**Background**

A specialist maker of farm machinery sells through dealers to growers whose plots are too small, wet or steep for a tractor. It wants a battery-electric crop-spraying multirotor drone that a farmer can own and a dealer can repair. It is a middle-priced product. Cost weighs heavily, but a lost spraying day costs the grower more than a slightly dearer machine.

**Goals**

- Carry 10 litres (10 kg) of liquid, and empty the tank in under 10 minutes over a swath of at least 3.5 m.
- Hover fully loaded for 0.18 hours on one charge, at an average 2.65 kW, with a fifth of the charge left.
- Give a full thrust of at least 1.8 times the loaded weight.
- Let one person change the battery in two minutes without tools.
- If the drone drifts against a flat wall, the wall must not touch a propeller.
- Whatever brushes the crop must be quick and cheap to replace.

**Constraints**

- Volume: 500 a year.
- Mass: at most 17 kg with battery and empty tank, so that two people can lift it.
- Storage: made compact by hand, without tools, it must turn round in a gangway 2.5 m wide.
- Road transport: the frame must fit a trailer bed of 2.5 x 1.5 m. Parts may be taken off for this and travel in boxes.
- Ground: it stands on stubble with its spray nozzles at least 150 mm up, and survives a level landing at three times its loaded weight.
- Environment: rain, dust and spray chemicals. It is washed with a low-pressure hose, with the battery removed.
- Supply: 44.4 V nominal, to suit the dealers' chargers.

**Design reasoning**

**What it has to lift**

I budget 13.3 kg for the aircraft with its battery. My tally of the pieces comes nearer 15.3 kg, so I size everything for 25.3 kg at take-off. That is 248 N. Four rotors then carry 62 N each in hover, and twice that, 124 N, at full thrust. A landing at three times the weight puts 186 N on each of four legs.

Six rotors would tolerate a dead motor better. But an arm with its rotor weighs about 1.3 kg, so two more of the same size bring 15.3 kg to 17.9 kg, over the limit. Smaller ones might fit, yet every motor, driver and joint would still be bought six times. I take four, but one dead motor then brings the aircraft down. Whether the buyer will take that is still to be asked. The flight controller is set to stop the other three at once when it feels the aircraft tip over. Before release the distance that people must keep has to be worked out from height, speed and the flight of a broken blade.

The rotors are 914 mm across, 700 mm from the centre, with 76 mm between neighbouring discs. I set the arms in a plus, with the boom under the side arms. The outermost nozzles then stand well inside the side rotors' discs, whose wash drives the spray down. With the arms turned by 45° those nozzles would stand about 160 mm outside any disc.

The tank hangs under the hub and the battery sits on top, where it lifts straight off. The battery is 65 mm behind the centre, the tank 20 mm and the boom 115 mm in front, so a full aircraft nearly balances.

**Getting it through the gangway**

With the same clearances, fixed arms inside a 2.5 m circle leave room for rotors of only about 831 mm. Hover power rises as 914/831, or 10%, and the flight falls short of 0.18 hours. So the arms fold.

Folding down fails: from hinge to tip a side arm is 1,010 mm long, and its axis is only 530 mm above the ground. I fold sideways about a vertical pin. The ears then carry the lift itself, and the pins on both sides share its bending. A fork and a tongue interleave on both sides of the tube. One side has a 6 mm stainless pivot, the other a T-handle lock pin that pinches the ears on a spacer, so the arm does not rattle. A second hinge pin stops the fold at 90°, where the lock pin drops into another hole.

Fork and tongue are sawn from 6061 extrusions. The ears' faces are then milled to 43 mm inside the fork and 42.7 mm over the tongue, because an extruded face is too loose for that fit.

**Arms, hub and legs**

The arms are drawn 7075 tube, 45 x 0.6 mm. The worst case is a landing on a fore-and-aft leg: 186 N x 471 mm = 88 N m at the peg hole in the root. On a section modulus of 917 mm³ that is 96 MPa, and about 290 MPa at the hole's edge, against a yield of about 500 MPa.

The tubes are clamped in split glass-filled nylon saddles between a 1 mm floor and a 1.2 mm deck, 50 mm apart. Two plates joined only at the saddles would shear past each other, so four bent webs close them into a box. Plates and webs are laser-cut.

Each leg is a 5 mm leaf of 7075, bolted straight under a fork. At the outer bolt it sees 186 N x 224 mm = 42 N m on 140 mm³, or 298 MPa. At the hole's edge that about doubles to 600 MPa, past the yield. Skids would need cross tubes in the way of the tank.

Each arm carries a guard rod to 1,360 mm with a foam bumper. A wall that touches two neighbouring bumpers stays about 25 mm outside the discs of both arms while the aircraft is level.

**Rotors and battery**

I drive the propellers directly, since a gearbox would add wear and noise. Loaded hover takes an estimated 2.5 N m at 2,050 rpm. The bought outrunner is rated at 2.8 N m. Full thrust takes about 5 N m at 2,960 rpm, against a peak of 5.5 N m. At 80 rpm a volt, 44.4 V gives 3,552 rpm unloaded. Two 6901 bearings sit in a turned base. The 124 N of thrust is small beside their static rating of over 1 kN, and passes through the shaft's head, circlip, bearings and base into the pod.

The blades are moulded in PBT-GF30, since nylon softens when wet. They fold on stainless bushes, with a wave spring for friction.

Twelve 14 Ah pouch cells in series hold 622 Wh. Four fifths of that at 2.65 kW lasts 0.188 hours. Two cones on the hub's cover centre the pack, and two knurled captive screws hold it.

**Liquid**

Six flat-fan nozzles stand 400 mm apart. At 0.2 l/min each they empty 10 litres in 8.3 minutes. A bought 5 l/min diaphragm pump sits inside the left leg, with a filter before it and a flow meter after it.

The tank is rotomoulded HDPE with a 3 mm wall. At 500 a year that tool is far cheaper than a blow mould. Its dimensions scatter, so hangers and boom bracket have 7 mm holes for M5 screws, which go into closed inserts. No screw pierces the wall.

Each boom half is a 14 x 0.5 mm tube that rises by 5°. It bends at about 18 N on its end (18 N x 1,037 mm on 69 mm³ is 270 MPa). One cross bolt frees it, and its three nozzles then move over to the new tube. I want the cheap tube to give before the tank does.

**Volume and processes**

Saddles, pods, guard sockets and blades come four or eight to an aircraft, so 500 a year fills injection moulds. The cover and the battery's housing are moulded too, for their sealing rims and ribs. Tubes are stock, sawn and drilled. The one boom bracket is milled.

**Wires, build and service**

Two power wires and a signal lead run inside each arm. Two slack turns before the hinge give the 45 mm that folding takes, and a plug just beyond it lets an arm come off. The hub's cover closes on foam gaskets. Pump, radar, flow meter and level switch plug into sealed sockets under the floor.

The hub is built first: floor, webs, power board, lower saddles, stubs with their forks, upper saddles, deck. The tank with its boom is hung below, then come legs, hoses and finished arms, then electronics and cover. Blades go on after a motor test, and the battery last.

**Check against the brief**

- Payload: the tank holds 10 litres. Lifting them hangs on the thrust test.
- Emptying time: met by the nozzles' rating, 8.3 minutes against 10.
- Swath: I expect about 4 m. To be tested.
- Hover: 0.188 hours at 2.65 kW by calculation, a thin margin. To be tested.
- Thrust: 4 x 124 / 248 = 2.0 by calculation, but for seconds only. Cut back to 110 A, the rotors give about 1.5, short of 1.8: the buyer has to say how long full thrust must last. To be tested on a stand, along with blade flutter, which I estimate from 4,000 rpm.
- Battery change: no tools needed. Two minutes is to be tested.
- Wall: about 25 mm clear at first touch when level, but a lean of about 13° towards the wall uses that up. How far the aircraft leans in a drift, and how far foam and rods give, is to be tested. If it leans further, the rods must grow.
- Replacing what brushes the crop: one bolt and three nozzle clamps for each boom half. The time is to be tested.
- Mass: met at 15.3 kg of the 17 allowed, by tally, but 2 kg over my own budget.
- Gangway, 2.5 m: met. Folded by hand, it turns in a 2.24 m circle.
- Trailer, 2.5 x 1.5 m: met with the arms off, 2.23 x 1.31 m. Folding alone leaves it 2.10 m wide.
- Nozzle height: met by calculation. The lowest is 187 mm up with the legs unloaded. The weight of a full aircraft can bend them by about 19 mm, which leaves 187 - 19 = 168 mm. Legs 20 mm lower would leave no margin over 150 mm. To be tested.
- Landing: tubes hold by calculation, but the legs yield at the edges of their bolt holes. Before release the leaf must grow to about 6 mm, or be shown not to crack there. The hub, the forks and the tank's hangers need a drop test.
- Washing, rain and dust: to be tested.
- Spray chemicals: not shown. Plastics, seals and glued joints have to be soaked in those that growers use.
- Supply, 44.4 V: met, 12 x 3.7 V.
- Cost: not costed. Pieces and moulds have to be quoted first.

These weak spots stay open. A post between two arms still reaches a blade; I have to ask the buyer whether the guards must stop that too. An end-on knock goes into the guard rod through only a rubber plug, so the foam must reach past the rod's end. The suction hose hangs lower than the nozzles and must be led higher. Hover uses nine tenths of the motors' rated torque. Full thrust draws about 171 A, above the ratings of the 150 A fuse and the 110 A plug, so it may last for seconds only. A fuse that opens in flight drops the aircraft, so the flight controller reads the battery's current and is set to cut the draw back to 110 A. The time it may take isn't set yet: before release it has to be worked out from the fuse's and the plug's data. At 110 A each motor still gives about 1.5 x 2.5 = 3.75 N m, above its rated 2.8, so how long the windings bear that is to be checked as well.

design.py (build123d, millimetres) builds the pieces and their assembly, and ends with product, the parts list, where each made piece names the folder of its shop programs. Its other words: bodies: what moves as one, the first standing still; joins: how the copies of a body hold; joints: a tree, each at 0 in the pose drawn; stops: copies that meet at the end of a range; cables: drawn only; order: each copy with the way it comes from, and how far; show: about six seconds of the product at work; carries: the load of its use; yearly: how many are made in a year; spec: the ratings, loads, sizes and flows of such a product; drives: what moves each axis; tools: tool points with their payload; balances: it walks, flies, swims or balances; tolerances: datums, sizes and fits that matter, by piece. Part 1 of 4:

FILE: design.py
"""Battery-electric crop sprayer: four rotors in a plus, folding arms with guards, a 10 litre tank and a six-nozzle boom."""
import functools
import math

from build123d import *


# ---------------------------------------------------------------- layout
ARM_Z = 530  # height of the arms' axes; the legs' length follows from it
MOTOR_R = 700
ARMS = (0, 1, 2, 3)  # right, rear, left, front
FOLD_R = (350, 445, 350, 445)
SADDLE_R = (135, 180, 135, 180)
ROTOR_ANGLE = (0, 20, 65, 37)  # each propeller's line, from its arm
FOLD_RANGE = 90
TUBE_D, TUBE_WALL, TUBE_END = 45, 0.6, 930
CLEAR_M3, CLEAR_M4 = 3.4, 4.5
LOOSE_M5 = 7  # it lets a screw float 1 each way, and takes up the scatter of a large moulding
ROOT_R = 0.8  # the mouldings' inside corners, half a wall
SLIT = 0.25  # each half of a split clamp stops this short of the tube's axis

# ---------------------------------------------------------------- hub
HUB_X, HUB_Y, HUB_END, HUB_SIDE, HUB_CORNER = 180, 225, 65, 90, 25  # half sizes of the octagon and of its flats
FLOOR_T, DECK_T, PLATE_Z = 1, 1.2, 25
FLOOR_BREAK, LEG_BREAK = 0.2, 0.3  # the cut edges of floor and legs are broken on both faces
DECK_ARM, DECK_HOLE = 36, 40
# Four webs run from saddle to saddle and close floor and deck into a box; their ends, their flanges and the holes in them
WEB_ENDS, WEB_T, WEB_R, WEB_TOP, WEB_FOOT, WEB_SCREW, WEB_RIVET = ((104, 37), (37, 149)), 1, 1, 12, 14.5, 7.5, 8
WEB_HOLE, WEB_WINDOW, WEB_WINDOW_X = 4.3, 20, 28
SADDLE_L, SADDLE_W, SADDLE_WALL, SADDLE_KEEL, SADDLE_HOLE = 66, 66, 1.5, 7, 4.7
SADDLE_BOLTS = [(x, y) for x in (-24, 24) for y in (-28, 28)]
PEG_D, PEG_HOLE, PEG_Z = 5, 5.2, 19.5  # pegs keep the tubes from twisting
COVER_Z, COVER_TOP, COVER_WALL, COVER_DRAFT, COVER_EDGE = -23, 70, 1.7, 3, 8
GASKET_W, GASKET_T, HUB_LIP = 7, 3, 1
ARCH_R, COLLAR_R, COLLAR_BORE, COLLAR_FOOT, COLLAR_T, BUNG_L = 26.5, 28.2, 44.4, 25.7, 10, 15  # 6 of foam squeezed to 4
LUG_ALONG, LUG_OUT, LUG_W, LUG_T, LUG_CLINCH = 55, 5, 10, 3, 4.2  # eight lugs hold the cover down
PILLARS, PILLAR_W, ROOF_RIB_Y, ROOF_RIB_H = [(-124, 26), (124, 26), (0, 146)], 14, 102, 20  # they carry the battery to the saddles
GROMMET_HOLE, DECK_GROMMET_R, PORT_HOLE, PORT_L, PORT_PLUG = 16, 62, 10.2, 8, (12.5, 24)  # M8 circular connectors, IEC 61076-2-104
PORTS = {"radar": (128, 88), "meter": (-108, 112), "level": (-84, 138), "pump": (-128, 88)}  # each outside unit plugs in under the floor
PORT_TURN = {"radar": 15, "meter": 160, "level": -60, "pump": 165}  # the way that each lead leaves its plug
ANTENNAS, ANTENNA_THREAD, ANTENNA_L = [(100, 130), (-100, -130)], 6.35, 40  # 1/4-36 UNS, under the floor
VENT_D, VENT_AT = 5, (0, -80)  # a membrane lets the barometer breathe
LAMP_L, LAMP_H, LAMP_T, LAMP_Z, LAMP_HOLE = 62, 13, 4, 46, 6.2
# The battery's socket stands on two posts of the frame and only seals against the cover, which lifts off over it
SOCKET_AT, SOCKET_NOSE, SOCKET_PLAY, SOCKET_SEAL, SOCKET_SCREW, POST_L = (148, -62), (15, 34), 1, (27, 46), 22, 85
GNSS_AT, GNSS_HOLE, GNSS_D, GNSS_STEM = (-150, -55), 8.2, 44, 18
BUTTON_AT, BUTTON_HOLE = (-110, -110), 8.2  # between two rotors' discs
JUNCTION_AT, JUNCTION = (-45, -60), (34, 22, 8)  # one plug takes all the cover's leads
BOARD, BOARD_T, BOARD_HOLES, STANDOFF_L, STANDOFF_D = 110, 2, [(x, y) for x in (-48, 48) for y in (-48, 48)], 8, 4.2
BOARD_Z = -PLATE_Z - FLOOR_T + STANDOFF_L
BOARD_CORNER, MAIN_PADS, PUMP_PAD, FLIGHT_PAD, BUS_PAD = 4, [(42, -26), (28, -26)], (-40, 30), (-14, 22), (-20, 34)
MAIN_HOLE, XT60_PIN = 4.8, (BOARD / 2 - 15.4, 3.6)  # for 8 AWG wire; Amass XT60PW
CONTROLLER, CONTROLLER_PAD, PAD_CORNER, MODULE, MODULE_Y = (72, 46, 16), (66, 40, 3), 4, (52, 40, 14), 105

# ---------------------------------------------------------------- battery: changed as one pack, and taken off before the aircraft is washed
BATTERY_Y, BATTERY_L, BATTERY_W, BATTERY_H, BATTERY_CORNER, BATTERY_WALL, BATTERY_DRAFT = 65, 266, 166, 172, 12, 1.6, 1
RIB_PITCH, RIB_COUNT, RIB_W, RIB_H, RIB_CORNER, RIB_EDGE = 40, 6, 26, 3, 3, 2.5
BASE_H, BASE_FLOOR, EAR_L, EAR_W, EAR_T, SKIRT_T, SKIRT_H = 8, 1.6, 165, 52, 2.2, 1.2, 3
SIDE_LUGS, SIDE_LUG_W, SIDE_LUG_Y = (-2 * RIB_PITCH, 0, 2 * RIB_PITCH), 12, 92  # in the grooves between the ribs
CASE_SCREWS = [(x, y) for x in (-147, 147) for y in (-18, 18)] + [(x, side * (SIDE_LUG_Y - 4.7)) for x in SIDE_LUGS for side in (-1, 1)]
# Two cones on the cover centre the pack and take its side loads: the left one in a round seat, the right one in a seat that is longer each way
THUMB_X, FERRULE_D, CONE_D, CONE_ANGLE, CONE_SLIP = 152, 9, 13, 20, 1
BASE_GATE, GATE_POCKET = (70, 0), (9, 0.8)  # the sprue's stub lies in a dimple beside the cells, clear of the cover
# The cells stand face to face with foam between them, pressed by the case's ribbed sides, in a cradle below and a holder above
CELL, CELL_PITCH, CELL_COUNT, TAB_H, TAB_X, TAB_W = (115, 9, 142), 12, 12, 12, 28, 25
CELL_PAD, PAD_BITE, SHOULDER_PAD, CRADLE_H, CRADLE_T, CRADLE_PLAY, BUTTRESS_L = (111, 136), 0.3, (12, 3), 30, 1.7, 0.6, 24
KEEPER_T, KEEPER_SKIRT, KEEPER_POST_Y, STRAP, STRAP_RISE = 1.4, 12, 60, (12, 2), 12
SHUT_OFF = 4  # the lean of the holder's open ends, where the mould's halves shut on each other
BMS, BMS_SCREWS = (110, 142, 1.6), [(x, y) for x in (-50, 50) for y in (-60, 60)]
FUSE_X, FUSE_PITCH, FUSE_POST, FUSE_STRIP = 44, 30, 8, 0.8
FENCE_Y, FENCE_H = SIDE_LUG_Y + 1.8, 4
LEAD_Y, LEAD_Z, LEAD_HOLE = (-55, -40, -25), 48, 10  # plus, data and minus

# ---------------------------------------------------------------- fold joints and legs
KNUCKLE_L, KNUCKLE_R, KNUCKLE_Z, KNUCKLE_SEAT, KNUCKLE_BORE, SHOULDER = 42, 24.25, 24.5, 45.25, 42, 2
FORK_EARS, TONGUE_EARS, KNUCKLE_PAD = (21.5, 24.5), (18.35, 21.35), 12
EAR_FACE, EAR_GLUE = 22, 0.05  # the ears' faces are milled from here outward; the line of epoxy at each end of their spacer
PIVOT_Y, PIVOT_D, EAR_R, EAR_INSIDE, EAR_ROOT, EAR_BLEND = 34, 6, 7.5, 28, (-36, 24.5), 8
LOCK_HOLE, STOP_LEVER, FACE_RELIEF, WIRE_CHAMFER = 6.1, 16, 0.15, 0.8
LOCK_NUT_HOLE, LOCK_HANDLE = (6.4, 1.1), 50  # the lock pin screws into a clinch nut and pinches the four ears on a spacer
FOLD_PLUG_X = 40  # each arm unplugs inside its tongue
STOP_AT = (-EAR_R - PIVOT_D / 2, PIVOT_Y + STOP_LEVER)
# an ear's reach from the tube's axis, and the length of its straight edge
LOCK_EAR, TONGUE_EAR, FORK_EAR = (PIVOT_Y + EAR_R, 12), (PIVOT_Y + EAR_R, 23), (STOP_AT[1] + EAR_R, 16)
KNUCKLE_BOLTS, SLEEVE_HOLE, BLIND_RIVET_HOLE = (-35, -18), 6.1, 4.1
PIVOT_HEAD, PIVOT_PLAY, CLIP_GROOVE, CLIP_T = (10, 2), 0.04, 5, 0.7  # groove to DIN 6799
LEG_T, LEG_TOP, LEG_TIP, LEG_R, LEG_ANGLE, LEG_BEND_X, LEG_TOE = 5, 38, 14, 40, 70, -5, 22
LEG_HOLES = (50, 83, 200, 240, 280)  # from the bend: cable clips, pump and radar
FOOT_WALL, FOOT_H = 2.5, 20
LEG_KNEE = (LEG_BEND_X + (LEG_R + LEG_T / 2) * math.sin(math.radians(LEG_ANGLE)),
            -KNUCKLE_Z - LEG_T / 2 - (LEG_R + LEG_T / 2) * (1 - math.cos(math.radians(LEG_ANGLE))))
LEG_L = (ARM_Z + LEG_KNEE[1] - LEG_T / 2 - FOOT_WALL) / math.sin(math.radians(LEG_ANGLE))

# ---------------------------------------------------------------- pods and guards
POD_X, POD_L, POD_W, POD_CORNER, POD_UP, POD_DOWN, POD_WALL, POD_EDGE = -14, 164, 76, 16, 31, 40, 1.2, 5
POD_BOLTS = [(x, y) for x in (-80, 52) for y in (-29, 29)]
POD_PEG_X, POD_RIBS, POD_SEAT, POD_PAD = -66, (-22.5, -11.5, 11.5, 22.5), 4.25, 3
WIRE_HOLE_X, WIRE_HOLE, PHASE_Y, PHASE_SLOT, DRAIN_D = -55, 22, 27.5, (21, 9), 4
ESC, ESC_WINDOW, ESC_SCREWS = (70, 38, 13), (50, 30), [(-30, 0), (30, 0)]
PHASE_PLUG, PHASE_PLUG_Y = (20, 8, 10), 24
LIMITER_D, LIMITER_FLANGE = 6, (9, 1)  # the motor's screws clamp these sleeves, and not the nylon
GUARD_D, GUARD_WALL, GUARD_IN, GUARD_END, GUARD_BOLT = 18, 0.6, 40, 1360, -20
GUARD_CAP, GUARD_NOSE, GUARD_FLAT, GUARD_BORE = 34, 16, 24.6, 18.2
TIP_D, TIP_L, TIP_EDGE = 52, 132, 8

# ---------------------------------------------------------------- motor, from the pod's deck
BEARING_BORE, BEARING_D, BEARING_W, BEARING_Z = 12, 24, 6, (4, 25.5)  # 6901-2RS
BASE_D, BASE_T, BASE_TOP, BASE_LIP, BASE_BOLTS, BASE_ARM = 60, 6, 33, 21, 48, 12
STATOR_D, STATOR_BORE, STATOR_Z, IRON, SLOTS, POLES, AIR_GAP = 90, 30, 12, (14, 28), 24, 28, 0.4
RING_D, RING_Z = 99.2, (13, 29)
BELL_D, BELL_SKIRT, BELL_CEILING, BELL_TOP, BELL_HUB_D, BELL_HUB = 102, 5, 36, 38, 38, 42.5
WINDOWS, WINDOW_R, WINDOW_SPOKE, WINDOW_CORNER = 6, (24, 45), 9, 4.5
SHAFT_SEAT, SHAFT_PRESS, SHAFT_HEAD, SHAFT_END, SHAFT_BORE = 15, 0.04, (19, 2), 1.5, 8
CIRCLIP_GROOVE, CIRCLIP_T = 11.5, 1  # DIN 471
HOLDER_D, HOLDER_H, HOLDER_WALL, HOLDER_FLOOR, HOLDER_BOSS, HOLDER_CORNER, HOLDER_BOLTS = 54, 34, 1.2, 3.5, 14, 4.5, 30
HOLDER_HOLE, HOLDER_RECESS = 17, SHAFT_HEAD[1] + 0.1  # the holder shuts the shaft's head in
HOLDER_DRAIN, HOLDER_DRAIN_CIRCLE = 4.2, 45  # two opposite holes outside the bell's hub let rain and wash water out of the cup
BLADE_PIVOT, BLADE_ROOT, BLADE_T, BLADE_NECK, BLADE_EDGE = 19, 30, 4.4, 46, 0.6  # folding blades
BUSH_D, WASHER_T, WAVE_GAP, BLADE_PLATE_T, BLADE_PLATE_HOLE = 8, 1.6, 1.5, 2, 18
BLADE_Z = BELL_HUB + HOLDER_H + WASHER_T + BLADE_T / 2
BLADE_RANGE = 180 - math.degrees(math.asin(BLADE_ROOT / (2 * BLADE_PIVOT)))
# A forward-loaded aerofoil, as thick as it can be moulded out to two thirds of its span, its mass at 35 % of the chord: flutter begins at 4000 rpm, a third over full speed
FOIL_TAIL, FOIL_CAMBER, CAMBER_TAIL = 2.5, 0.035, 1.8
# 36 inch propeller: station from the pivot, chord, leading edge, thickness, and pitch angle as moulded; the blade unwinds by 1 to 2 degrees at full speed
BLADE_ROWS = [(BLADE_NECK, BLADE_ROOT, BLADE_ROOT / 2, BLADE_T, 0), (70, 48, 20, BLADE_T, 10), (100, 64, 25, BLADE_T, 18.5), (140, 70, 26, BLADE_T, 20.5), (185, 64, 23, BLADE_T, 19),
              (235, 55, 20, BLADE_T, 16), (285, 46, 16, BLADE_T, 14), (335, 38, 13, 3.9, 12.5), (385, 30, 10, 3, 11), (418, 22, 7, 2.1, 10.5), (438, 14, 3, 1.4, 10)]

# ---------------------------------------------------------------- tank, boom and pump
TANK_Y, TANK_Z, TANK_H, TANK_WALL, TANK_EDGE, TANK_BLEND, TANK_PARTING = -20, 264, 208, 3, 12, 8, 112
# height, half length, half width and bevel of the tank's body and of its shoulders, inside their round edges
TANK_ROWS = [(12, 45, 118, 7), (26, 160, 125, 77), (112, 166, 128, 77), (160, 126, 126, 42), (196, 92, 82, 14)]
SHOULDER_ROWS = [(88, 188, 56, 21), (100, 217, 66, 28), (112, 219, 67, 28), (136, 218, 66, 28)]
SHOULDER_TOP = SHOULDER_ROWS[-1][0] + TANK_EDGE
NECK_AT, NECK_D, NECK_H, NECK_BORE, NECK_PITCH, NECK_HOLE = (188, -26), 56, 22, 44, 4, 48
CAP_D, CAP_H, CAP_WALL, CAP_GRIPS, STRAINER_RIM = 66, 19, 2, 12, 1.5
OUTLET_AT, LEVEL_AT, BOSS_HOLE, BOSS_L = (0, 10), (20, 60), 20, 10  # each in a spin-welded G1/4 boss
TANK_INSERT = (8, 12, 10.5)  # across, long and tapped; each is melted into a blind socket that the wall closes over
INSERT_HEAD, SCREW_FLANGE = (11, 1), (11.8, 1)  # hangers and bracket are clamped between the inserts' heads and the flanges of ISO 7380-2 screws
HANGER_Y, HANGER_W, HANGER_T, HANGER_R, HANGER_ANGLE, HANGER_WEB, HANGER_END = 48, 22, 2.5, 2.5, 55, 74, 116
HANGER_TANK, CLINCH_HOLE = 62, 5.4
HANGER_Z = TANK_Z + TANK_H + INSERT_HEAD[1]
HANGER_DROP = ARM_Z - PLATE_Z - FLOOR_T - HANGER_Z
# A boom half bends at 18 N on its end, and is changed by one bolt. It rings at 7 and 42 Hz, clear of the 26 to 34 Hz of hovering.
BOOM_Y, BOOM_Z, BOOM_RISE, BOOM_D, BOOM_WALL, BOOM_START, BOOM_END, BOOM_BOLT = -115, 237, 5, 14, 0.5, 42, 1115, 60
BRACKET_L, BRACKET_W, BRACKET_H, BRACKET_LUG, BRACKET_SCREW = 78, 18, 18, 12, 35
BRACKET_FOOT, BRACKET_SEAT, BRACKET_SPREAD = 44, 6, 16  # each lug ends in a foot with two screws
BRACKET_TOP, BOOM_SOCKET = TANK_Z - INSERT_HEAD[1] - BOOM_Z, BOOM_D + 0.03
NOZZLES, NOZZLE_Y, HOSE_Z, TEE_L, HOSE_STOP, FEED_AT = (200, 600, 1000), -22, 31, 40, 23, 300
CLAMP_L, CLAMP_WALL, CLAMP_EAR, CLAMP_SLIT, CLAMP_SCREW, CLAMP_TOP = 16, 2, 3, 1, 15, 21
HOSE, SUCTION, HOSE_BEND = (8, 5), (10, 7), 38  # calibrated polyurethane tube
PUMP_AT, PUMP_FOOT, BUFFER_H, PUMP_OUT, G_QUARTER = 248, 29, 15, 14, 13.16  # G1/4 ports
FILTER_L, METER_L = 48, 50
RADAR_AT, RADAR_Y, RADAR_STUDS, RADAR_PLATE_T, RADAR_PLATE_RIM = 295, 58, (20, -20), 2, 7  # behind the leg, so that it sees the ground past it

UP = (Align.CENTER, Align.CENTER, Align.MIN)
CUT = Mode.SUBTRACT


# ================================================================ features, used inside a BuildPart
def rod(d, z0, z1, at=((0, 0),), mode=Mode.ADD):
    with Locations(*[(x, y, z0) for x, y in at]):
        Cylinder(d / 2, z1 - z0, align=UP, mode=mode)


def rod_x(d, x0, x1, y=0, z=0, mode=Mode.ADD):
    with Locations(((x0 + x1) / 2, y, z)):
        Cylinder(d / 2, x1 - x0, rotation=(0, 90, 0), mode=mode)


def rod_y(d, y0, y1, x=0, z=0, mode=Mode.ADD):
    with Locations((x, (y0 + y1) / 2, z)):
        Cylinder(d / 2, y1 - y0, rotation=(90, 0, 0), mode=mode)


def slab(length, width, z0, z1, at=((0, 0),), mode=Mode.ADD):
    with Locations(*[(x, y, z0) for x, y in at]):
        Box(length, width, z1 - z0, align=UP, mode=mode)


def pin(d, root, tip, at=((0, 0),), draft=0.6, mode=Mode.ADD):
    """A drafted boss or cored hole, d across at its root."""
    ends = (d / 2, d / 2 - abs(tip - root) * math.tan(math.radians(draft)))
    with Locations(*[(x, y, min(root, tip)) for x, y in at]):
        Cone(*(ends if tip > root else ends[::-1]), abs(tip - root), align=UP, mode=mode)


def rib(length, width, root, tip, at=((0, 0),), draft=0.6, mode=Mode.ADD):
    """A drafted block, of that size at its root."""
    less = abs(tip - root) * math.tan(math.radians(draft))
    for x, y in at:
        ConvexPolyhedron([(x + i * (length / 2 - e), y + j * (width / 2 - e), z) for z, e in ((root, 0), (tip, less)) for i in (-1, 1) for j in (-1, 1)], mode=mode)


def corners(part, outside=False):
    """The sharp inside corners of a solid, or its outside ones: those of a room are the inside corners of the piece that it is cut from."""
    sides = {}
    for face in part.faces():
        for edge in face.edges():
            sides.setdefault(edge, []).append(face.normal_at(edge @ 0.5))
    return ShapeList(e for e, n in sides.items() if len(n) == 2 and n[0].cross(n[1]).dot(e % 0.5) * (1 if outside else -1) > 0.3)


def turned(profile, mode=Mode.ADD):
    """Revolves an outline of (radius, z) about z."""
    with BuildSketch(Plane.XZ) as half:
        Polygon(*profile, align=None)
    revolve(half.sketch, Axis.Z, mode=mode)


def drafted(sketch, z0, z1, draft, edge=0):
    """A solid that rises from a sketch with draft, its top edge rounded."""
    with BuildPart() as p:
        extrude(Pos(0, 0, z0) * sketch, z1 - z0, dir=(0, 0, 1), taper=draft)
        if edge:
            fillet(p.faces().sort_by(Axis.Z)[-1].edges(), edge)
    return p.part


def rounded(length, width, corner, x=0, y=0):
    with BuildSketch() as s:
        with Locations((x, y)):
            RectangleRounded(length, width, corner)
    return s.sketch


def circle_of(d, count, start=0):
    return [(d / 2 * math.cos(a), d / 2 * math.sin(a)) for a in (math.radians(start + 360 * i / count) for i in range(count))]


def quartered(points):
    """The whole outline from the points of its first quarter, anticlockwise."""
    half = points + [(-x, y) for x, y in points[::-1]]
    return half + [(-x, -y) for x, y in half]


def about_hub(k, x, y):
    a = math.radians(90 * k)
    return round(x * math.cos(a) - y * math.sin(a), 6), round(x * math.sin(a) + y * math.cos(a), 6)


# ================================================================ hub
HUB_CORNERS = quartered([(HUB_X, HUB_SIDE), (HUB_END, HUB_Y)])
HUB_BOLTS = [about_hub(k, SADDLE_R[k] + x, y) for k in ARMS for x, y in SADDLE_BOLTS]
WEB_L = math.dist(*WEB_ENDS)
WEB_SLANT = math.atan2(WEB_ENDS[0][0] - WEB_ENDS[1][0], WEB_ENDS[1][1] - WEB_ENDS[0][1])
WEB_FIRST = (HANGER_Y - WEB_ENDS[0][1] - WEB_RIVET * math.sin(WEB_SLANT)) / math.cos(WEB_SLANT)  # the hole that a hanger's screw shares
WEB_HOLES = (WEB_FIRST - WEB_L / 2, 0, WEB_L / 2 - WEB_FIRST)
WEB_MIDDLE = [sum(v) / 2 for v in zip(*WEB_ENDS)]
# middle of each web's outer face, y out of the hub
WEBS = [Pos(i * WEB_MIDDLE[0], j * WEB_MIDDLE[1]) * Rot(0, 0, math.degrees(math.atan2(j * math.sin(WEB_SLANT), i * math.cos(WEB_SLANT))) - 90) for i, j in ((1, -1), (1, 1), (-1, 1), (-1, -1))]
WEB_SCREWS = [tuple((web * Pos(x, -WEB_SCREW)).position)[:2] for web in WEBS for x in WEB_HOLES]
WEB_RIVETS = [at for at in (tuple((web * Pos(x, WEB_RIVET)).position)[:2] for web in WEBS for x in WEB_HOLES) if abs(at[1]) > HANGER_Y + 1]
HANGER_HUB = WEB_ENDS[0][0] - WEB_FIRST * math.sin(WEB_SLANT) + WEB_RIVET * math.cos(WEB_SLANT)
HANGER_SCREWS = [(x, y) for y in (-HANGER_Y, HANGER_Y) for x in (-HANGER_HUB, HANGER_HUB)]
DECK_GROMMETS = [about_hub(k, DECK_GROMMET_R, 0) for k in ARMS]
COVER_SPRUE = (0, BATTERY_Y - FENCE_Y - 2)
DECK_HOLES = [about_hub(k, SADDLE_R[k], 0) for k in ARMS]
THUMBS = [(-THUMB_X, BATTERY_Y), (THUMB_X, BATTERY_Y)]
SOCKET_SCREWS = [(SOCKET_AT[0], SOCKET_AT[1] + y) for y in (-SOCKET_SCREW, SOCKET_SCREW)]
SOCKET_Z = COVER_TOP - COVER_WALL - GASKET_T * 2 / 3


def hub_outline(inset=0):
    with BuildSketch() as s:
        Polygon(*HUB_CORNERS, align=None)
        fillet(s.vertices(), HUB_CORNER)
        if inset:
            offset(amount=-inset, mode=Mode.REPLACE)
    return s.sketch


def lug_places():
    """Two on the rim of each slanted face, x out of the face."""
    facing = math.degrees(math.atan2(HUB_X - HUB_END, HUB_Y - HUB_SIDE))
    return [Pos(i * (HUB_X + HUB_END) / 2, j * (HUB_Y + HUB_SIDE) / 2) * Rot(0, 0, j * (facing if i > 0 else 180 - facing)) * Pos(0, along)
            for i in (1, -1) for j in (1, -1) for along in (-LUG_ALONG, LUG_ALONG)]


def lug(place, width):
    return place * rounded(2 * LUG_OUT + width, width, width / 2 - 0.1)


LUG_SCREWS = [tuple((place * Pos(LUG_OUT, 0)).position)[:2] for place in lug_places()]


def make_floor_plate():
    with BuildPart() as p:
        with BuildSketch():
            add(hub_outline(-HUB_LIP))
            add([lug(place, LUG_W + 2 * HUB_LIP) for place in lug_places()])
        extrude(amount=FLOOR_T)
        for d, at in ((CLEAR_M4, HUB_BOLTS + HANGER_SCREWS), (STANDOFF_D, BOARD_HOLES), (LUG_CLINCH, LUG_SCREWS), (BLIND_RIVET_HOLE, WEB_RIVETS), (CLEAR_M3, SOCKET_SCREWS),
                      (PORT_HOLE, PORTS.values()), (ANTENNA_THREAD + 0.15, ANTENNAS), (VENT_D, [VENT_AT])):
            rod(d, 0, FLOOR_T, at, CUT)
    return p.part


def make_deck_plate():
    reach, (x, y), slope = [r + SADDLE_L / 2 for r in SADDLE_R], WEB_ENDS[0], math.tan(WEB_SLANT)
    waist = [(x + (y - DECK_ARM) * slope, DECK_ARM), (DECK_ARM, y + (x - DECK_ARM) / slope)]  # flush with the web
    with BuildPart() as p:
        with BuildSketch() as s:
            Polygon(*quartered([(reach[0], DECK_ARM), *waist, (DECK_ARM, reach[1])]), align=None)
            fillet(s.vertices(), 6)
        extrude(amount=DECK_T)
        rod(CLEAR_M4, 0, DECK_T, HUB_BOLTS, CUT)
        rod(CLEAR_M3, 0, DECK_T, BOARD_HOLES + WEB_SCREWS, CUT)  # tied to the floor here: the rotors' thrust puts the deck in compression
        rod(GROMMET_HOLE, 0, DECK_T, DECK_GROMMETS, CUT)
        rod(DECK_HOLE, 0, DECK_T, DECK_HOLES, CUT)
    return p.part


def make_hub_web():
    """A Z along x: its foot is riveted to the floor outside, and the deck is screwed to its top inside."""
    middle, high = -WEB_T / 2, PLATE_Z - WEB_T / 2
    with BuildPart() as p:
        with BuildLine(Plane.YZ.offset(-WEB_L / 2)) as path:
            FilletPolyline((WEB_FOOT, -high), (middle, -high), (middle, high), (-WEB_TOP, high), radius=WEB_R + WEB_T / 2)
        with BuildSketch(Plane((0, WEB_FOOT, -high), x_dir=(1, 0, 0), z_dir=(0, -1, 0))):
            with Locations((-WEB_L / 2, 0)):
                Rectangle(WEB_L, WEB_T, align=(Align.MIN, Align.CENTER))
        sweep(path=path.line)
        rod(WEB_HOLE, -PLATE_Z, WEB_T - PLATE_Z, [(x, WEB_RIVET) for x in WEB_HOLES], CUT)
        rod(LUG_CLINCH, PLATE_Z - WEB_T, PLATE_Z, [(x, -WEB_SCREW) for x in WEB_HOLES], CUT)
        for x in (-WEB_WINDOW_X, WEB_WINDOW_X):
            rod_y(WEB_WINDOW, -WEB_T, 0, x, mode=CUT)
    return p.part


def saddle_skin():
    """The saddle before it is cored; its flat back lies at -PLATE_Z."""
    with BuildPart() as p:
        add(drafted(rounded(SADDLE_L, SADDLE_W, 6), -PLATE_Z, -SLIT, 1))
        rod_x(TUBE_D, -SADDLE_L, SADDLE_L, mode=CUT)
        pin(PEG_D, -TUBE_D / 2 - 0.5, -PEG_Z)
    return p.part


def make_root_saddle():
    with BuildPart() as pockets:
        add(drafted(rounded(SADDLE_L - 2 * SADDLE_WALL, SADDLE_W - 2 * SADDLE_WALL, 4), -PLATE_Z, -SLIT - SADDLE_WALL, 1))
        rod_x(TUBE_D + 2 * SADDLE_WALL, -SADDLE_L, SADDLE_L, mode=CUT)
        rib(2 * SADDLE_L, 2 * SADDLE_KEEL, 0, -PLATE_Z, mode=CUT)
        rib(SADDLE_WALL, 2 * SADDLE_W, 0, -PLATE_Z, mode=CUT)
        rib(9, 13, 0, -PLATE_Z, SADDLE_BOLTS, mode=CUT)  # bolt columns, joined to seat and wall
        fillet([e for e in corners(pockets.part, True) if e.center().Z > 0.1 - PLATE_Z], SADDLE_WALL / 2)
    with BuildPart() as p:
        add(saddle_skin())
        add(pockets.part, mode=CUT)
        pin(SADDLE_HOLE, -PLATE_Z, 0, SADDLE_BOLTS, mode=CUT)  # close at the split, where the bolts' shanks dowel the halves
    return p.part


def lamp_places():
    """Middle of each slanted face of the cover, z out of the face."""
    out = Vector(HUB_Y - HUB_SIDE, HUB_X - HUB_END, 0).normalized()
    lean = math.radians(COVER_DRAFT)
    middle = Vector((HUB_X + HUB_END) / 2, (HUB_Y + HUB_SIDE) / 2, LAMP_Z) - out * (LAMP_Z - COVER_Z) * math.tan(lean)
    return [Plane((i * middle.X, j * middle.Y, LAMP_Z), x_dir=(-j * out.Y, i * out.X, 0), z_dir=(i * out.X, j * out.Y, math.tan(lean)))
            for i, j in ((1, -1), (1, 1), (-1, 1), (-1, -1))]


@functools.cache
def cover_skin():
    with BuildPart() as p:
        add(drafted(hub_outline(), COVER_Z, COVER_TOP, COVER_DRAFT, COVER_EDGE))
        rib(180, 1.8, COVER_TOP - 1, COVER_TOP + FENCE_H, [(0, BATTERY_Y - FENCE_Y), (0, BATTERY_Y + FENCE_Y)], 3)  # fences for the battery
        pin(6, COVER_TOP - 1, COVER_TOP + FENCE_H, [COVER_SPRUE], 3)
        fillet(corners(p.part), ROOT_R)
        add([drafted(lug(place, LUG_W), COVER_Z, COVER_Z + LUG_T, 1) for place in lug_places()])
        fillet(corners(p.part).group_by(Axis.Z)[-1], ROOT_R)
        pin(7.5, COVER_Z, -PLATE_Z, LUG_SCREWS, 1)  # they land on the floor when the gasket is squeezed by a third
        pin(CONE_D, COVER_TOP, COVER_TOP + FENCE_H, THUMBS, CONE_ANGLE)
        rod(6, COVER_TOP + FENCE_H - 8, COVER_TOP + FENCE_H, THUMBS, CUT)  # M5 heat-set inserts
        pin(5.6, COVER_TOP + FENCE_H - 8, COVER_TOP - 6, THUMBS, mode=CUT)
    return p.part


def arch(r):
    with BuildSketch() as s:
        Polygon((-r - 1, -COLLAR_FOOT), (r + 1, -COLLAR_FOOT), (r - 1, r), (1 - r, r), align=None)
        fillet(s.vertices().group_by(Axis.Y)[-1], r - 1)
    return s.sketch


@functools.cache
def cover_moulding():
    roof = COVER_TOP - COVER_WALL
    with BuildPart() as room:
        add(drafted(hub_outline(COVER_WALL), COVER_Z, roof, COVER_DRAFT, COVER_EDGE - COVER_WALL))
        pin(11, roof, COVER_TOP - 7.5, THUMBS, 1, CUT)
        for size in ((PILLAR_W, COVER_WALL), (COVER_WALL, PILLAR_W)):
            rib(*size, roof, PLATE_Z + DECK_T + 0.3, PILLARS, 0.5, CUT)
        (side, front), (_, back) = PILLARS[1:]
        for size, at in (((2 * side, COVER_WALL), (0, front)), ((2 * HUB_X, 1.4), (0, ROOF_RIB_Y)), ((COVER_WALL, back - front), (0, (front + back) / 2))):
            rib(*size, roof, roof - ROOF_RIB_H, [at], 0.5, CUT)
        rib(HUB_X - THUMB_X, 1.4, roof, roof - 5, [(i * (HUB_X + THUMB_X) / 2, BATTERY_Y) for i in (-1, 1)], 0.5, CUT)  # gussets of the inserts' bosses
        rib(1.4, ROOF_RIB_Y - BATTERY_Y, roof, roof - 5, [(x, (y + ROOF_RIB_Y) / 2) for x, y in THUMBS], 0.5, CUT)
        fillet([e for e in corners(room.part, True) if e.center().Z > COVER_Z + 0.1], ROOT_R)
    with BuildPart() as p:
        add(cover_skin())
        add(room.part, mode=CUT)
        for plane in (Plane.YZ, Plane.XZ):  # arches for the arms
            extrude(plane * arch(ARCH_R), HUB_Y + 1, both=True, mode=CUT)
        rod(CLEAR_M3, -PLATE_Z, COVER_Z + LUG_T, LUG_SCREWS, CUT)
        rod(GNSS_HOLE, roof, COVER_TOP, [GNSS_AT], CUT)
        rod(BUTTON_HOLE, roof, COVER_TOP, [BUTTON_AT], CUT)
        slab(*[size + 2 * SOCKET_PLAY for size in SOCKET_NOSE], roof, COVER_TOP, [SOCKET_AT], CUT)
    return p.part


def make_hub_cover():
    with BuildPart() as p:
        add(cover_moulding())
        with Locations(*lamp_places()):
            Cylinder(LAMP_HOLE / 2, 10, mode=CUT)
    return p.part


GASKET_END = COLLAR_R + 0.5


def make_cover_gasket():
    """A quarter of the rim, from one collar to the next."""
    with BuildPart() as p:
        with BuildSketch():
            add(hub_outline(-HUB_LIP))
            add(hub_outline(GASKET_W - HUB_LIP), mode=CUT)
            with Locations((GASKET_END, GASKET_END)):
                Rectangle(HUB_Y, HUB_Y, align=Align.MIN, mode=Mode.INTERSECT)
        extrude(amount=GASKET_T)
    return p.part


def make_socket_gasket():
    with BuildPart() as p:
        extrude(rounded(*SOCKET_SEAL, PAD_CORNER), GASKET_T)
        extrude(rounded(*SOCKET_NOSE, 1), GASKET_T, mode=CUT)
    return p.part


def make_arm_collar():
    """It seals a stub against the cover's arch and the floor."""
    with BuildPart() as p:
        extrude(arch(COLLAR_R), COLLAR_T)
        rod(COLLAR_BORE, 0, COLLAR_T, mode=CUT)
    return p.part


def sleeve(outside, inside, length, eased=None):
    """eased: the diameter whose edges are broken, on a bearing's ring."""
    with BuildPart() as p:
        rod(outside, 0, length)
        rod(inside, 0, length, mode=CUT)
        if eased:
            chamfer([e for e in p.edges().filter_by(GeomType.CIRCLE) if abs(2 * e.radius - eased) < 0.01], 0.3)
    return p.part


DECK_SPACER = (6, 3.2, PLATE_Z - BOARD_Z - BOARD_T)


def make_deck_spacer():
    return sleeve(*DECK_SPACER)


def make_power_board():
    with BuildPart() as p:
        extrude(rounded(BOARD, BOARD, BOARD_CORNER), BOARD_T)
        rod(3.2, 0, BOARD_T, BOARD_HOLES, CUT)
        rod(MAIN_HOLE, 0, BOARD_T, MAIN_PADS, CUT)
        rod(2.7, 0, BOARD_T, [about_hub(k, XT60_PIN[0], side * XT60_PIN[1]) for k in ARMS for side in (-1, 1)], CUT)
    return p.part


def make_controller_pad():
    with BuildPart() as p:
        extrude(rounded(*CONTROLLER_PAD[:2], PAD_CORNER), CONTROLLER_PAD[2])
    return p.part


# ================================================================ battery
CELL_Y = [(i - (CELL_COUNT - 1) / 2) * CELL_PITCH for i in range(CELL_COUNT)]
STACK, CELL_TOP = (CELL_COUNT - 1) * CELL_PITCH + CELL[1], BASE_FLOOR + CELL[2]
KEEPER_Z, KEEPER_POSTS = CELL_TOP + SHOULDER_PAD[1], [(0, -KEEPER_POST_Y), (0, KEEPER_POST_Y)]
THUMB_HOLES = [(-THUMB_X, 0), (THUMB_X, 0)]
RIB_X = [(i - (RIB_COUNT - 1) / 2) * RIB_PITCH for i in range(RIB_COUNT)]
BMS_Z = CELL_TOP + TAB_H
FUSE_SCREWS = [(FUSE_X, y) for y in (-FUSE_PITCH / 2, FUSE_PITCH / 2)]


def battery_plan(inset=0):
    """The base's box, its ears and its side lugs."""
    shapes = [(BATTERY_L, BATTERY_W + 2 * RIB_H, BATTERY_CORNER, 0), (2 * EAR_L, EAR_W, 8, 0), *[(SIDE_LUG_W, 2 * SIDE_LUG_Y, 4, x) for x in SIDE_LUGS]]
    return [rounded(length - 2 * inset, width - 2 * inset, corner - inset, x) for length, width, corner, x in shapes]


def cone_seats(d, z0, z1, draft):
    """The round and the long one, d across at z0."""
    pin(d, z0, z1, THUMB_HOLES[:1], draft, CUT)
    with BuildSketch(Plane.XY.offset(z0)) as slot, Locations(THUMB_HOLES[1]):
        SlotCenterToCenter(2 * CONE_SLIP, d)
    extrude(slot.sketch, z1 - z0, taper=draft, mode=CUT)


def battery_base_skin():
    """Parted at its rim, and narrower towards the floor."""
    with BuildPart() as p:
        for outline in battery_plan():
            extrude(Pos(0, 0, BASE_H) * outline, -BASE_H, taper=1)
        cone_seats(CONE_D + 0.3, 0, FENCE_H + 0.3, CONE_ANGLE)
        pin(GATE_POCKET[0], 0, GATE_POCKET[1], [BASE_GATE], 45, CUT)
        fillet(corners(p.part), ROOT_R)
    return p.part


def make_battery_base():
    cradle = CELL[0] / 2 + CRADLE_T / 2 + CRADLE_PLAY
    with BuildPart() as room:
        for outline in battery_plan(BASE_FLOOR)[:2]:
            extrude(Pos(0, 0, BASE_H) * outline, BASE_FLOOR - BASE_H, taper=1)
        fillet(corners(room.part), ROOT_R + BASE_FLOOR)
        pin(7, BASE_FLOOR, BASE_H, CASE_SCREWS[:4], 1, CUT)  # bosses in the ears
        cone_seats(CONE_D + 3, BASE_FLOOR, BASE_H, 10)
        pin(GATE_POCKET[0] + BASE_FLOOR, BASE_FLOOR, BASE_FLOOR + GATE_POCKET[1], [BASE_GATE], 45, CUT)
        rib(1.2, 2 * SIDE_LUG_Y, BASE_FLOOR, BASE_H - 1, [(x, 0) for x in SIDE_LUGS[::2]], mode=CUT)
        rib(CRADLE_T, 2 * SIDE_LUG_Y, BASE_FLOOR, BASE_H - 1, [(-cradle, 0), (cradle, 0)], mode=CUT)  # they carry the beams to the rim
    with BuildPart() as p:
        add(battery_base_skin())
        add(room.part, mode=CUT)
        rib(CRADLE_T, STACK + 8, BASE_FLOOR, CRADLE_H, [(-cradle, 0), (cradle, 0)])  # beams along the cells' ends
        rib(BUTTRESS_L, 1.4, BASE_FLOOR, CRADLE_H / 2, [(side * (cradle + BUTTRESS_L / 2), y) for side in (-1, 1) for y in (-STACK / 2, STACK / 2)])
        fillet(corners(p.part), ROOT_R)
        rod(2.3, 0, BASE_H, CASE_SCREWS, CUT)
        rod(LOOSE_M5, 0, BASE_H, THUMB_HOLES, CUT)
    return p.part


def battery_body(inset):
    """The case's ribbed box, or the room in it."""
    with BuildPart() as band:
        rib(RIB_W - 2 * inset, BATTERY_W + 2 * RIB_H - 2 * inset, BASE_H, BATTERY_H + RIB_H - inset, draft=BATTERY_DRAFT)
        fillet(band.edges().group_by(Axis.Z)[1], RIB_CORNER - inset)
        fillet(band.faces().sort_by(Axis.Z)[-1].edges(), RIB_EDGE - inset)
    with BuildPart() as p:
        add(drafted(rounded(BATTERY_L - 2 * inset, BATTERY_W - 2 * inset, BATTERY_CORNER - inset), BASE_H, BATTERY_H - inset, BATTERY_DRAFT, 6 - inset))
        add([Pos(x, 0) * band.part for x in RIB_X])
        fillet(corners(p.part), ROOT_R + inset)
    return p.part


def battery_rim(outset, height, corner):
    """From the skirt's edge upward: the case's flange, or the room under it."""
    with BuildPart() as p:
        for outline in battery_plan(-outset):
            extrude(Pos(0, 0, BASE_H - SKIRT_H) * outline, height, taper=1)
        fillet(corners(p.part), corner)
    return p.part


@functools.cache
def battery_case_skin():
    with BuildPart() as p:
        add([battery_body(0), battery_rim(SKIRT_T + 0.4, SKIRT_H + EAR_T, ROOT_R)])
        fillet(corners(p.part), SKIRT_T / 2)
    return p.part


@functools.cache
def battery_case_moulding():
    with BuildPart() as lap:  # a skirt laps over the base's rim and its bead of silicone
        add(battery_rim(0.3, SKIRT_H, ROOT_R))
        fillet(lap.faces().sort_by(Axis.Z)[-1].edges(), SKIRT_T / 4)
    with BuildPart() as p:
        add(battery_case_skin())
        add([battery_body(BATTERY_WALL), lap.part], mode=CUT)
        rod(3.2, BASE_H, BASE_H + EAR_T, CASE_SCREWS, CUT)
        rod(FERRULE_D, BASE_H, BASE_H + EAR_T, THUMB_HOLES, CUT)
        rod(3.2, BATTERY_H - BATTERY_WALL, BATTERY_H, KEEPER_POSTS, CUT)
    return p.part


def make_battery_case():
    with BuildPart() as p:
        add(battery_case_moulding())
        for y in LEAD_Y:
            rod_x(LEAD_HOLE, BATTERY_L / 2 - 5, BATTERY_L / 2 + 1, y, LEAD_Z, CUT)
    return p.part


KEEPER_POST = BATTERY_H - BATTERY_WALL - KEEPER_Z


def cell_holder_skin():
    """z = 0 is its underside, on the cells' shoulder pads."""
    with BuildPart() as p:
        rib(CELL[0] + 2 * KEEPER_T + 0.9, 2 * STACK, -KEEPER_SKIRT, KEEPER_T, draft=1)
        rib(2 * CELL[0], STACK + 2, -KEEPER_SKIRT, KEEPER_T, draft=SHUT_OFF, mode=Mode.INTERSECT)
        pin(7, KEEPER_T, BMS_Z - KEEPER_Z, BMS_SCREWS, 1)
        pin(7.6, KEEPER_T, KEEPER_POST, KEEPER_POSTS, 1)
        fillet(corners(p.part), KEEPER_T / 2)
        pin(2.4, KEEPER_POST, KEEPER_POST - 11, KEEPER_POSTS, mode=CUT)
        pin(2.4, BMS_Z - KEEPER_Z, 0, BMS_SCREWS, mode=CUT)
    return p.part


def make_cell_holder():
    """It keeps the stack's top in place, carries the manager, and is screwed to the case's roof."""
    with BuildPart() as p:
        add(cell_holder_skin())
        rib(CELL[0] + 0.9, 2 * STACK, -KEEPER_SKIRT, 0, draft=1, mode=CUT)
        fillet(corners(p.part).filter_by(GeomType.LINE), KEEPER_T / 2)
        for x in (-TAB_X, TAB_X):
            extrude(rounded(TAB_W + 4, STACK - 5, 1, x), KEEPER_T, mode=CUT)
        extrude(rounded(2 * TAB_X - TAB_W - 12, 2 * KEEPER_POST_Y - 20, 4), KEEPER_T, mode=CUT)
        pin(4.4, 0, KEEPER_POST - 13, KEEPER_POSTS, mode=CUT)
    return p.part


# ================================================================ arms
def tube_holes(kind, k):
    """Ends of a tube and its holes (x, diameter, +1 in the top, -1 in the bottom, 0 through), from the hub's centre."""
    fold = FOLD_R[k]
    if kind == "stub":
        return SADDLE_R[k] - SADDLE_L / 2 - 2, fold - SHOULDER, [(SADDLE_R[k], PEG_HOLE, 0)] + [(fold + x, SLEEVE_HOLE + 0.2, 0) for x in KNUCKLE_BOLTS]
    if kind == "arm":
        return fold + SHOULDER, TUBE_END, [(fold - x, BLIND_RIVET_HOLE + 0.2, 0) for x in KNUCKLE_BOLTS] + [
            (MOTOR_R + POD_PEG_X, PEG_HOLE, 1), (MOTOR_R + WIRE_HOLE_X, WIRE_HOLE, -1), (TUBE_END + GUARD_BOLT, CLEAR_M4, 0)]
    if kind == "guard":
        return TUBE_END - GUARD_IN, GUARD_END, [(TUBE_END + GUARD_BOLT, CLEAR_M4, 0)]
    return BOOM_START, BOOM_END, [(BOOM_BOLT, CLEAR_M3, 0)]


def tube(d, wall, start, end, holes):
    with BuildPart() as p:
        rod_x(d, start, end)
        rod_x(d - 2 * wall, start, end, mode=CUT)
        for x, size, side in holes:
            rod(size, 0 if side > 0 else -d, 0 if side < 0 else d, [(x, 0)], CUT)
    return p.part


def make_short_stub():
    return tube(TUBE_D, TUBE_WALL, *tube_holes("stub", 0))


def make_long_stub():
    return tube(TUBE_D, TUBE_WALL, *tube_holes("stub", 1))


def make_long_arm_tube():
    return tube(TUBE_D, TUBE_WALL, *tube_holes("arm", 0))


def make_short_arm_tube():
    return tube(TUBE_D, TUBE_WALL, *tube_holes("arm", 1))


def make_guard_rod():
    return tube(GUARD_D, GUARD_WALL, *tube_holes("guard", 0))


def knuckle_section(ears, ear):
    """The extruded profile of a hinge half: a ring with two flanges, (y, z)."""
    with BuildSketch() as s:
        Circle(KNUCKLE_R)
        Rectangle(KNUCKLE_PAD, 2 * KNUCKLE_Z)
        with Locations(*[((ear[0] - LOCK_EAR[0]) / 2, side * sum(ears) / 2) for side in (1, -1)]):
            Rectangle(ear[0] + LOCK_EAR[0] + 1, ears[1] - ears[0])
        fillet([v for v in s.vertices() if abs(abs(v.Y) - ears[0]) < 0.01 and abs(v.X) < KNUCKLE_R], 1.2)
        Circle(KNUCKLE_BORE / 2, mode=CUT)
    return s.sketch


def knuckle_plan(ear):
    """Seen from above: the socket runs to -x, and an ear stands out on each side of the joint's face."""
    side = lambda reach, straight: [(-FACE_RELIEF, EAR_INSIDE), (EAR_R, EAR_INSIDE), (EAR_R, reach), (-straight, reach), EAR_ROOT, (-KNUCKLE_L, EAR_ROOT[1])]
    with BuildSketch() as s:
        Polygon(*side(*ear), *[(x, -y) for x, y in side(*LOCK_EAR)[::-1]], align=None)
        fillet([v for v in s.vertices() if v.X > 0 and abs(v.Y) > PIVOT_Y], EAR_R)
        fillet([v for v in s.vertices() if -KNUCKLE_L + 1 < v.X < -1], EAR_BLEND)
    return s.sketch


# diameter and place: the pivot, the lock when open, and the lock when folded; the fork has the stop too
FORK_HOLES = [(PIVOT_D, (0, PIVOT_Y)), (LOCK_HOLE, (0, -PIVOT_Y)), (LOCK_HOLE, (0, PIVOT_Y + STOP_LEVER)), (PIVOT_D, STOP_AT)]
TONGUE_HOLES = [*FORK_HOLES[:2], (LOCK_HOLE, (-STOP_LEVER, PIVOT_Y))]


def knuckle(ears, ear, cross_hole, holes):
    with BuildPart() as p:
        extrude(Plane.YZ * knuckle_section(ears, ear), KNUCKLE_L, both=True)
        extrude(knuckle_plan(ear), KNUCKLE_Z, both=True, mode=Mode.INTERSECT)
        rod_x(KNUCKLE_SEAT, -KNUCKLE_L, -SHOULDER, mode=CUT)
        for x, towards, d, edge in ((-KNUCKLE_L, 1, KNUCKLE_SEAT, 0.4), (-FACE_RELIEF, -1, KNUCKLE_BORE, WIRE_CHAMFER)):
            with Locations(Plane((x, 0, 0), z_dir=(towards, 0, 0))):
                Cone(d / 2 + edge, d / 2, edge, align=UP, mode=CUT)
        rod(cross_hole, -KNUCKLE_Z, KNUCKLE_Z, [(x, 0) for x in KNUCKLE_BOLTS], CUT)
        for d, at in holes:
            rod(d, -KNUCKLE_Z, KNUCKLE_Z, [at], CUT)
    return p.part


def make_hinge_fork():
    with BuildPart() as p:
        add(knuckle(FORK_EARS, FORK_EAR, SLEEVE_HOLE, FORK_HOLES))
        rod(LOCK_NUT_HOLE[0], -KNUCKLE_Z, LOCK_NUT_HOLE[1] - KNUCKLE_Z, [(0, -PIVOT_Y)], CUT)
    return p.part


def make_hinge_tongue():
    return knuckle(TONGUE_EARS, TONGUE_EAR, BLIND_RIVET_HOLE, TONGUE_HOLES)


CRUSH_SLEEVE = (6, 4.2, 2 * KNUCKLE_Z)
EAR_SPACER = (9, 6.4, 2 * (TONGUE_EARS[0] - EAR_GLUE))


def make_crush_sleeve():
    """Bonded through fork and stub; a leg's bolt clamps it, and not the thin ring."""
    return sleeve(*CRUSH_SLEEVE)


def make_ear_spacer():
    """Bonded between the tongue's ears. 2.5 N m on the lock pin clamps them with 2.5 kN, and friction holds 27 N m: the arm can't rattle in the holes."""
    return sleeve(*EAR_SPACER)


PIVOT_GRIP = 2 * KNUCKLE_Z + 0.2
PIVOT_L = PIVOT_GRIP + CLIP_T + 0.05 + 2

def make_hinge_pin():
    r, head = (PIVOT_D - PIVOT_PLAY) / 2, PIVOT_HEAD[0] / 2
    with BuildPart() as p:
        turned([(0, PIVOT_HEAD[1]), (head - 0.5, PIVOT_HEAD[1]), (head, PIVOT_HEAD[1] - 0.5), (head, 0), (r, 0), (r, -PIVOT_GRIP), (CLIP_GROOVE / 2, -PIVOT_GRIP),
                (CLIP_GROOVE / 2, -PIVOT_L + 2), (r, -PIVOT_L + 2), (r, -PIVOT_L + 0.5), (r - 0.5, -PIVOT_L), (0, -PIVOT_L)])
    return p.part


def leg_frame(s=0):
    """On the leg's middle line, s below the bend: z up the leg, x out of its outer face."""
    return Pos(LEG_KNEE[0], 0, LEG_KNEE[1]) * Rot(0, LEG_ANGLE - 90, 0) * Pos(0, 0, -s)


def make_leg():
    centre = Vector(LEG_BEND_X, -KNUCKLE_Z - LEG_T - LEG_R)
    with BuildPart() as p:
        with BuildSketch(Plane.XZ):
            with BuildLine():
                outer = CenterArc(centre, LEG_R + LEG_T, 90, -LEG_ANGLE)
                inner = CenterArc(centre, LEG_R, 90, -LEG_ANGLE)
                Line(outer @ 1, inner @ 1)
                Polyline(outer @ 0, (-KNUCKLE_L, -KNUCKLE_Z), (-KNUCKLE_L, -KNUCKLE_Z - LEG_T), inner @ 0)
            make_face()
        extrude(amount=LEG_TOP / 2, both=True)
        blade = Plane(leg_frame() * Plane.YZ.location)
        with BuildSketch(blade):
            side = [(LEG_TOP / 2, 0), (LEG_TIP / 2, LEG_TOE - LEG_L), (LEG_TIP / 2, -LEG_L)]
            Polygon(*[(-y, z) for y, z in side], *side[::-1], align=None)
            with Locations(*[(0, -s) for s in LEG_HOLES]):
                Circle(CLEAR_M4 / 2, mode=CUT)
        extrude(amount=LEG_T / 2, both=True)
        rod(CLEAR_M4, -KNUCKLE_Z - LEG_T, -KNUCKLE_Z, [(x, 0) for x in KNUCKLE_BOLTS], CUT)
    return p.part


def foot_skin():
    with BuildPart() as p:
        slab(LEG_T + 2 * FOOT_WALL, LEG_TIP + 2 * FOOT_WALL, 0, FOOT_H)
        rod_y(LEG_T + 2 * FOOT_WALL, -LEG_TIP / 2 - FOOT_WALL, LEG_TIP / 2 + FOOT_WALL)
        fillet(p.faces().sort_by(Axis.Y)[0].edges().filter_by(lambda e: e.center().Z < FOOT_H - 1) + p.faces().sort_by(Axis.Y)[-1].edges().filter_by(lambda e: e.center().Z < FOOT_H - 1), 2)
    return p.part


def make_foot():
    with BuildPart() as p:
        add(foot_skin())
        slab(LEG_T, LEG_TIP, 0, FOOT_H, mode=CUT)
    return p.part


# the leg's two bolts and the radar's two screws: across the leg, and up it from the radar's middle
RADAR_PLATE_HOLES = [(0, RADAR_AT - s) for s in LEG_HOLES[3:]] + [(RADAR_Y, z) for z in RADAR_STUDS[::-1]]


def make_radar_plate():
    with BuildPart() as p:
        with BuildSketch():
            Polygon(*RADAR_PLATE_HOLES, align=None)
            offset(amount=RADAR_PLATE_RIM)
            with BuildSketch(mode=CUT) as window:
                Polygon(*RADAR_PLATE_HOLES, align=None)
                offset(amount=-RADAR_PLATE_RIM, mode=Mode.REPLACE)
                fillet(window.vertices(), 4)
        extrude(amount=RADAR_PLATE_T)
        rod(CLEAR_M4, 0, RADAR_PLATE_T, RADAR_PLATE_HOLES, CUT)
    return p.part


def pod_body(height, inset=0):
    return drafted(rounded(POD_L - 2 * inset, POD_W - 2 * inset, POD_CORNER - inset, POD_X), SLIT, height - inset, 1.5, POD_EDGE - inset)


def pod_room(height, boss, ribs, pads=()):
    """The hollow of a pod half, less its bosses and the ribs that seat the tube."""
    roof = height - POD_WALL
    with BuildPart() as room:
        add(pod_body(height, POD_WALL))
        pin(boss, roof, SLIT, POD_BOLTS, mode=CUT)
        rib(boss - 4, 12, roof, SLIT, [(x, math.copysign(abs(y) + 6, y)) for x, y in POD_BOLTS], mode=CUT)
        rib(1.8, 2 * POD_W, roof, SLIT, [(POD_BOLTS[0][0], 0), (POD_BOLTS[-1][0], 0)], mode=CUT)
        rib(POD_WALL, 2 * POD_W, roof, SLIT, [(x, 0) for x in ribs], 0.5, CUT)
        if pads:
            pin(12, roof, height - POD_PAD, pads, 5, CUT)
        fillet([e for e in corners(room.part, True) if e.center().Z > SLIT + 0.1], POD_WALL / 2)
    return room.part


MOTOR_SCREWS = circle_of(BASE_BOLTS, 4, 45)


def pod_top_skin():
    with BuildPart() as p:
        add(pod_body(POD_UP))
        pin(BEARING_D - 0.2, POD_UP, POD_UP + BEARING_Z[0])  # centres the motor and backs its lower bearing
        fillet(corners(p.part), 0.5)  # it lies in the lead-in of the base's bore
    return p.part


def make_pod_top():
    roof = POD_UP - POD_WALL
    with BuildPart() as p:
        add(pod_top_skin())
        add(pod_room(POD_UP, 9.8, POD_RIBS, MOTOR_SCREWS), mode=CUT)
        rod_x(TUBE_D, -POD_L, POD_L, mode=CUT)
        pin(PEG_D, roof, PEG_Z, [(POD_PEG_X, 0)])
        fillet(corners(p.part), POD_WALL / 2)
        pin(2.2, PEG_Z, roof, [(POD_PEG_X, 0)], mode=CUT)
        rod(5, SLIT, SLIT + 8, POD_BOLTS, CUT)  # M4 heat-set inserts
        pin(4.9, SLIT + 8, roof, POD_BOLTS, mode=CUT)
        rod(LIMITER_D, POD_UP - POD_PAD, POD_UP, MOTOR_SCREWS, CUT)
        pin(20.6, roof, POD_UP + BEARING_Z[0], mode=CUT)
        extrude(Pos(0, 0, roof - 2) * rounded(*PHASE_SLOT, 2.5, 0, PHASE_Y), POD_WALL + 2, mode=CUT)
    return p.part


def pod_bottom_skin():
    with BuildPart() as p:
        add(pod_body(POD_DOWN))
        pin(8.4, POD_DOWN, POD_SEAT, POD_BOLTS, mode=CUT)
    return p.part


def make_pod_bottom():
    """Drawn rim down, like the top; it is fitted the other way up."""
    roof = POD_DOWN - POD_WALL
    with BuildPart() as p:
        add(pod_bottom_skin())
        add(pod_room(POD_DOWN, 11.6, ()), mode=CUT)
        rod_x(TUBE_D, -POD_L, POD_L, mode=CUT)
        rod(CLEAR_M4, SLIT, POD_SEAT, POD_BOLTS, CUT)
        extrude(Pos(0, 0, roof) * rounded(*ESC_WINDOW, 3), POD_WALL, mode=CUT)  # the driver's fins stand in the air
        rod(CLEAR_M3, roof, POD_DOWN, ESC_SCREWS, CUT)
        rod(DRAIN_D, roof, POD_DOWN, [(WIRE_HOLE_X, 0)], CUT)
    return p.part


def guard_socket_skin():
    """A cap over the arm's end, along z; two flats take the cross bolt."""
    r = TUBE_D / 2 + 1.7
    with BuildPart() as p:
        turned([(0, -GUARD_CAP), (r + 0.35, -GUARD_CAP), (r, 3), (GUARD_D / 2 + 2.5, GUARD_NOSE), (0, GUARD_NOSE)])
        rib(2 * GUARD_FLAT + 0.2, 10, -GUARD_CAP, 0)
    return p.part


def guard_socket_moulding():
    r, sleeve = TUBE_D / 2, GUARD_D / 2 + 2
    with BuildPart() as p:
        add(guard_socket_skin())
        turned([(sleeve - 1, -GUARD_CAP), (r + 0.53, -GUARD_CAP), (r + 0.22, 0), (r - 1.2, 0), (r - 1.3, 3), (sleeve + 2, 11.7), (sleeve - 1, 11.7)], CUT)
        pin(2 * sleeve + 1, 11.7, -GUARD_IN)
        pin(GUARD_BORE, GUARD_NOSE, -GUARD_IN, draft=-0.5, mode=CUT)  # the rod is bonded in it
    return p.part


def make_guard_socket():
    with BuildPart() as p:
        add(guard_socket_moulding())
        rod_x(CLEAR_M4, -TUBE_D, TUBE_D, 0, GUARD_BOLT, CUT)
    return p.part


def make_guard_tip():
    with BuildPart() as p:
        rod(TIP_D, 0, TIP_L)
        fillet(p.edges().filter_by(GeomType.CIRCLE), TIP_EDGE)
        rod(GUARD_D, 0, TIP_L, mode=CUT)
    return p.part


# ================================================================ motor and propeller
def base_plan():
    """Four feet; the phase leads and the cooling air pass between them."""
    with BuildSketch() as s:
        Circle(STATOR_BORE / 2 + 3)
        with PolarLocations(0, 2, 45, 180):
            Rectangle(2 * BASE_D, BASE_ARM)
        fillet([v for v in s.vertices() if Vector(v).length < BASE_D / 2], 4.5)
        Circle(BASE_D / 2, mode=Mode.INTERSECT)
    return s.sketch


BEARING_TOP = BEARING_Z[1] + BEARING_W
STATOR_SEAT = STATOR_BORE - 0.04  # room for the retaining compound
BASE_OUTSIDE = [(STATOR_SEAT / 2 - 0.5, BASE_TOP), (STATOR_SEAT / 2, BASE_TOP - 0.5), (STATOR_SEAT / 2, STATOR_Z), (STATOR_BORE / 2 + 2, STATOR_Z), (STATOR_BORE / 2 + 2, BASE_T), (BASE_D / 2, BASE_T)]
BASE_INSIDE = [(BEARING_D / 2 + 0.5, 0), (BEARING_D / 2, 0.5), (BEARING_D / 2, BEARING_TOP), (BASE_LIP / 2, BEARING_TOP), (BASE_LIP / 2, BASE_TOP)]


def make_motor_base():
    with BuildPart() as p:
        turned(BASE_OUTSIDE + [(BASE_D / 2, 0)] + BASE_INSIDE)
        extrude(base_plan(), BASE_TOP, mode=Mode.INTERSECT)
        rod(4, 0, BASE_T, MOTOR_SCREWS, CUT)
    return p.part


def bell_window():
    with BuildSketch() as s:
        Circle(WINDOW_R[1])
        Circle(WINDOW_R[0], mode=CUT)
        with PolarLocations(0, WINDOWS // 2, 180 / WINDOWS, 180):
            Rectangle(BELL_D, WINDOW_SPOKE, mode=CUT)
        fillet(s.vertices(), WINDOW_CORNER)
    return s.sketch


HOLDER_SCREWS = circle_of(HOLDER_BOLTS, 4, 45)
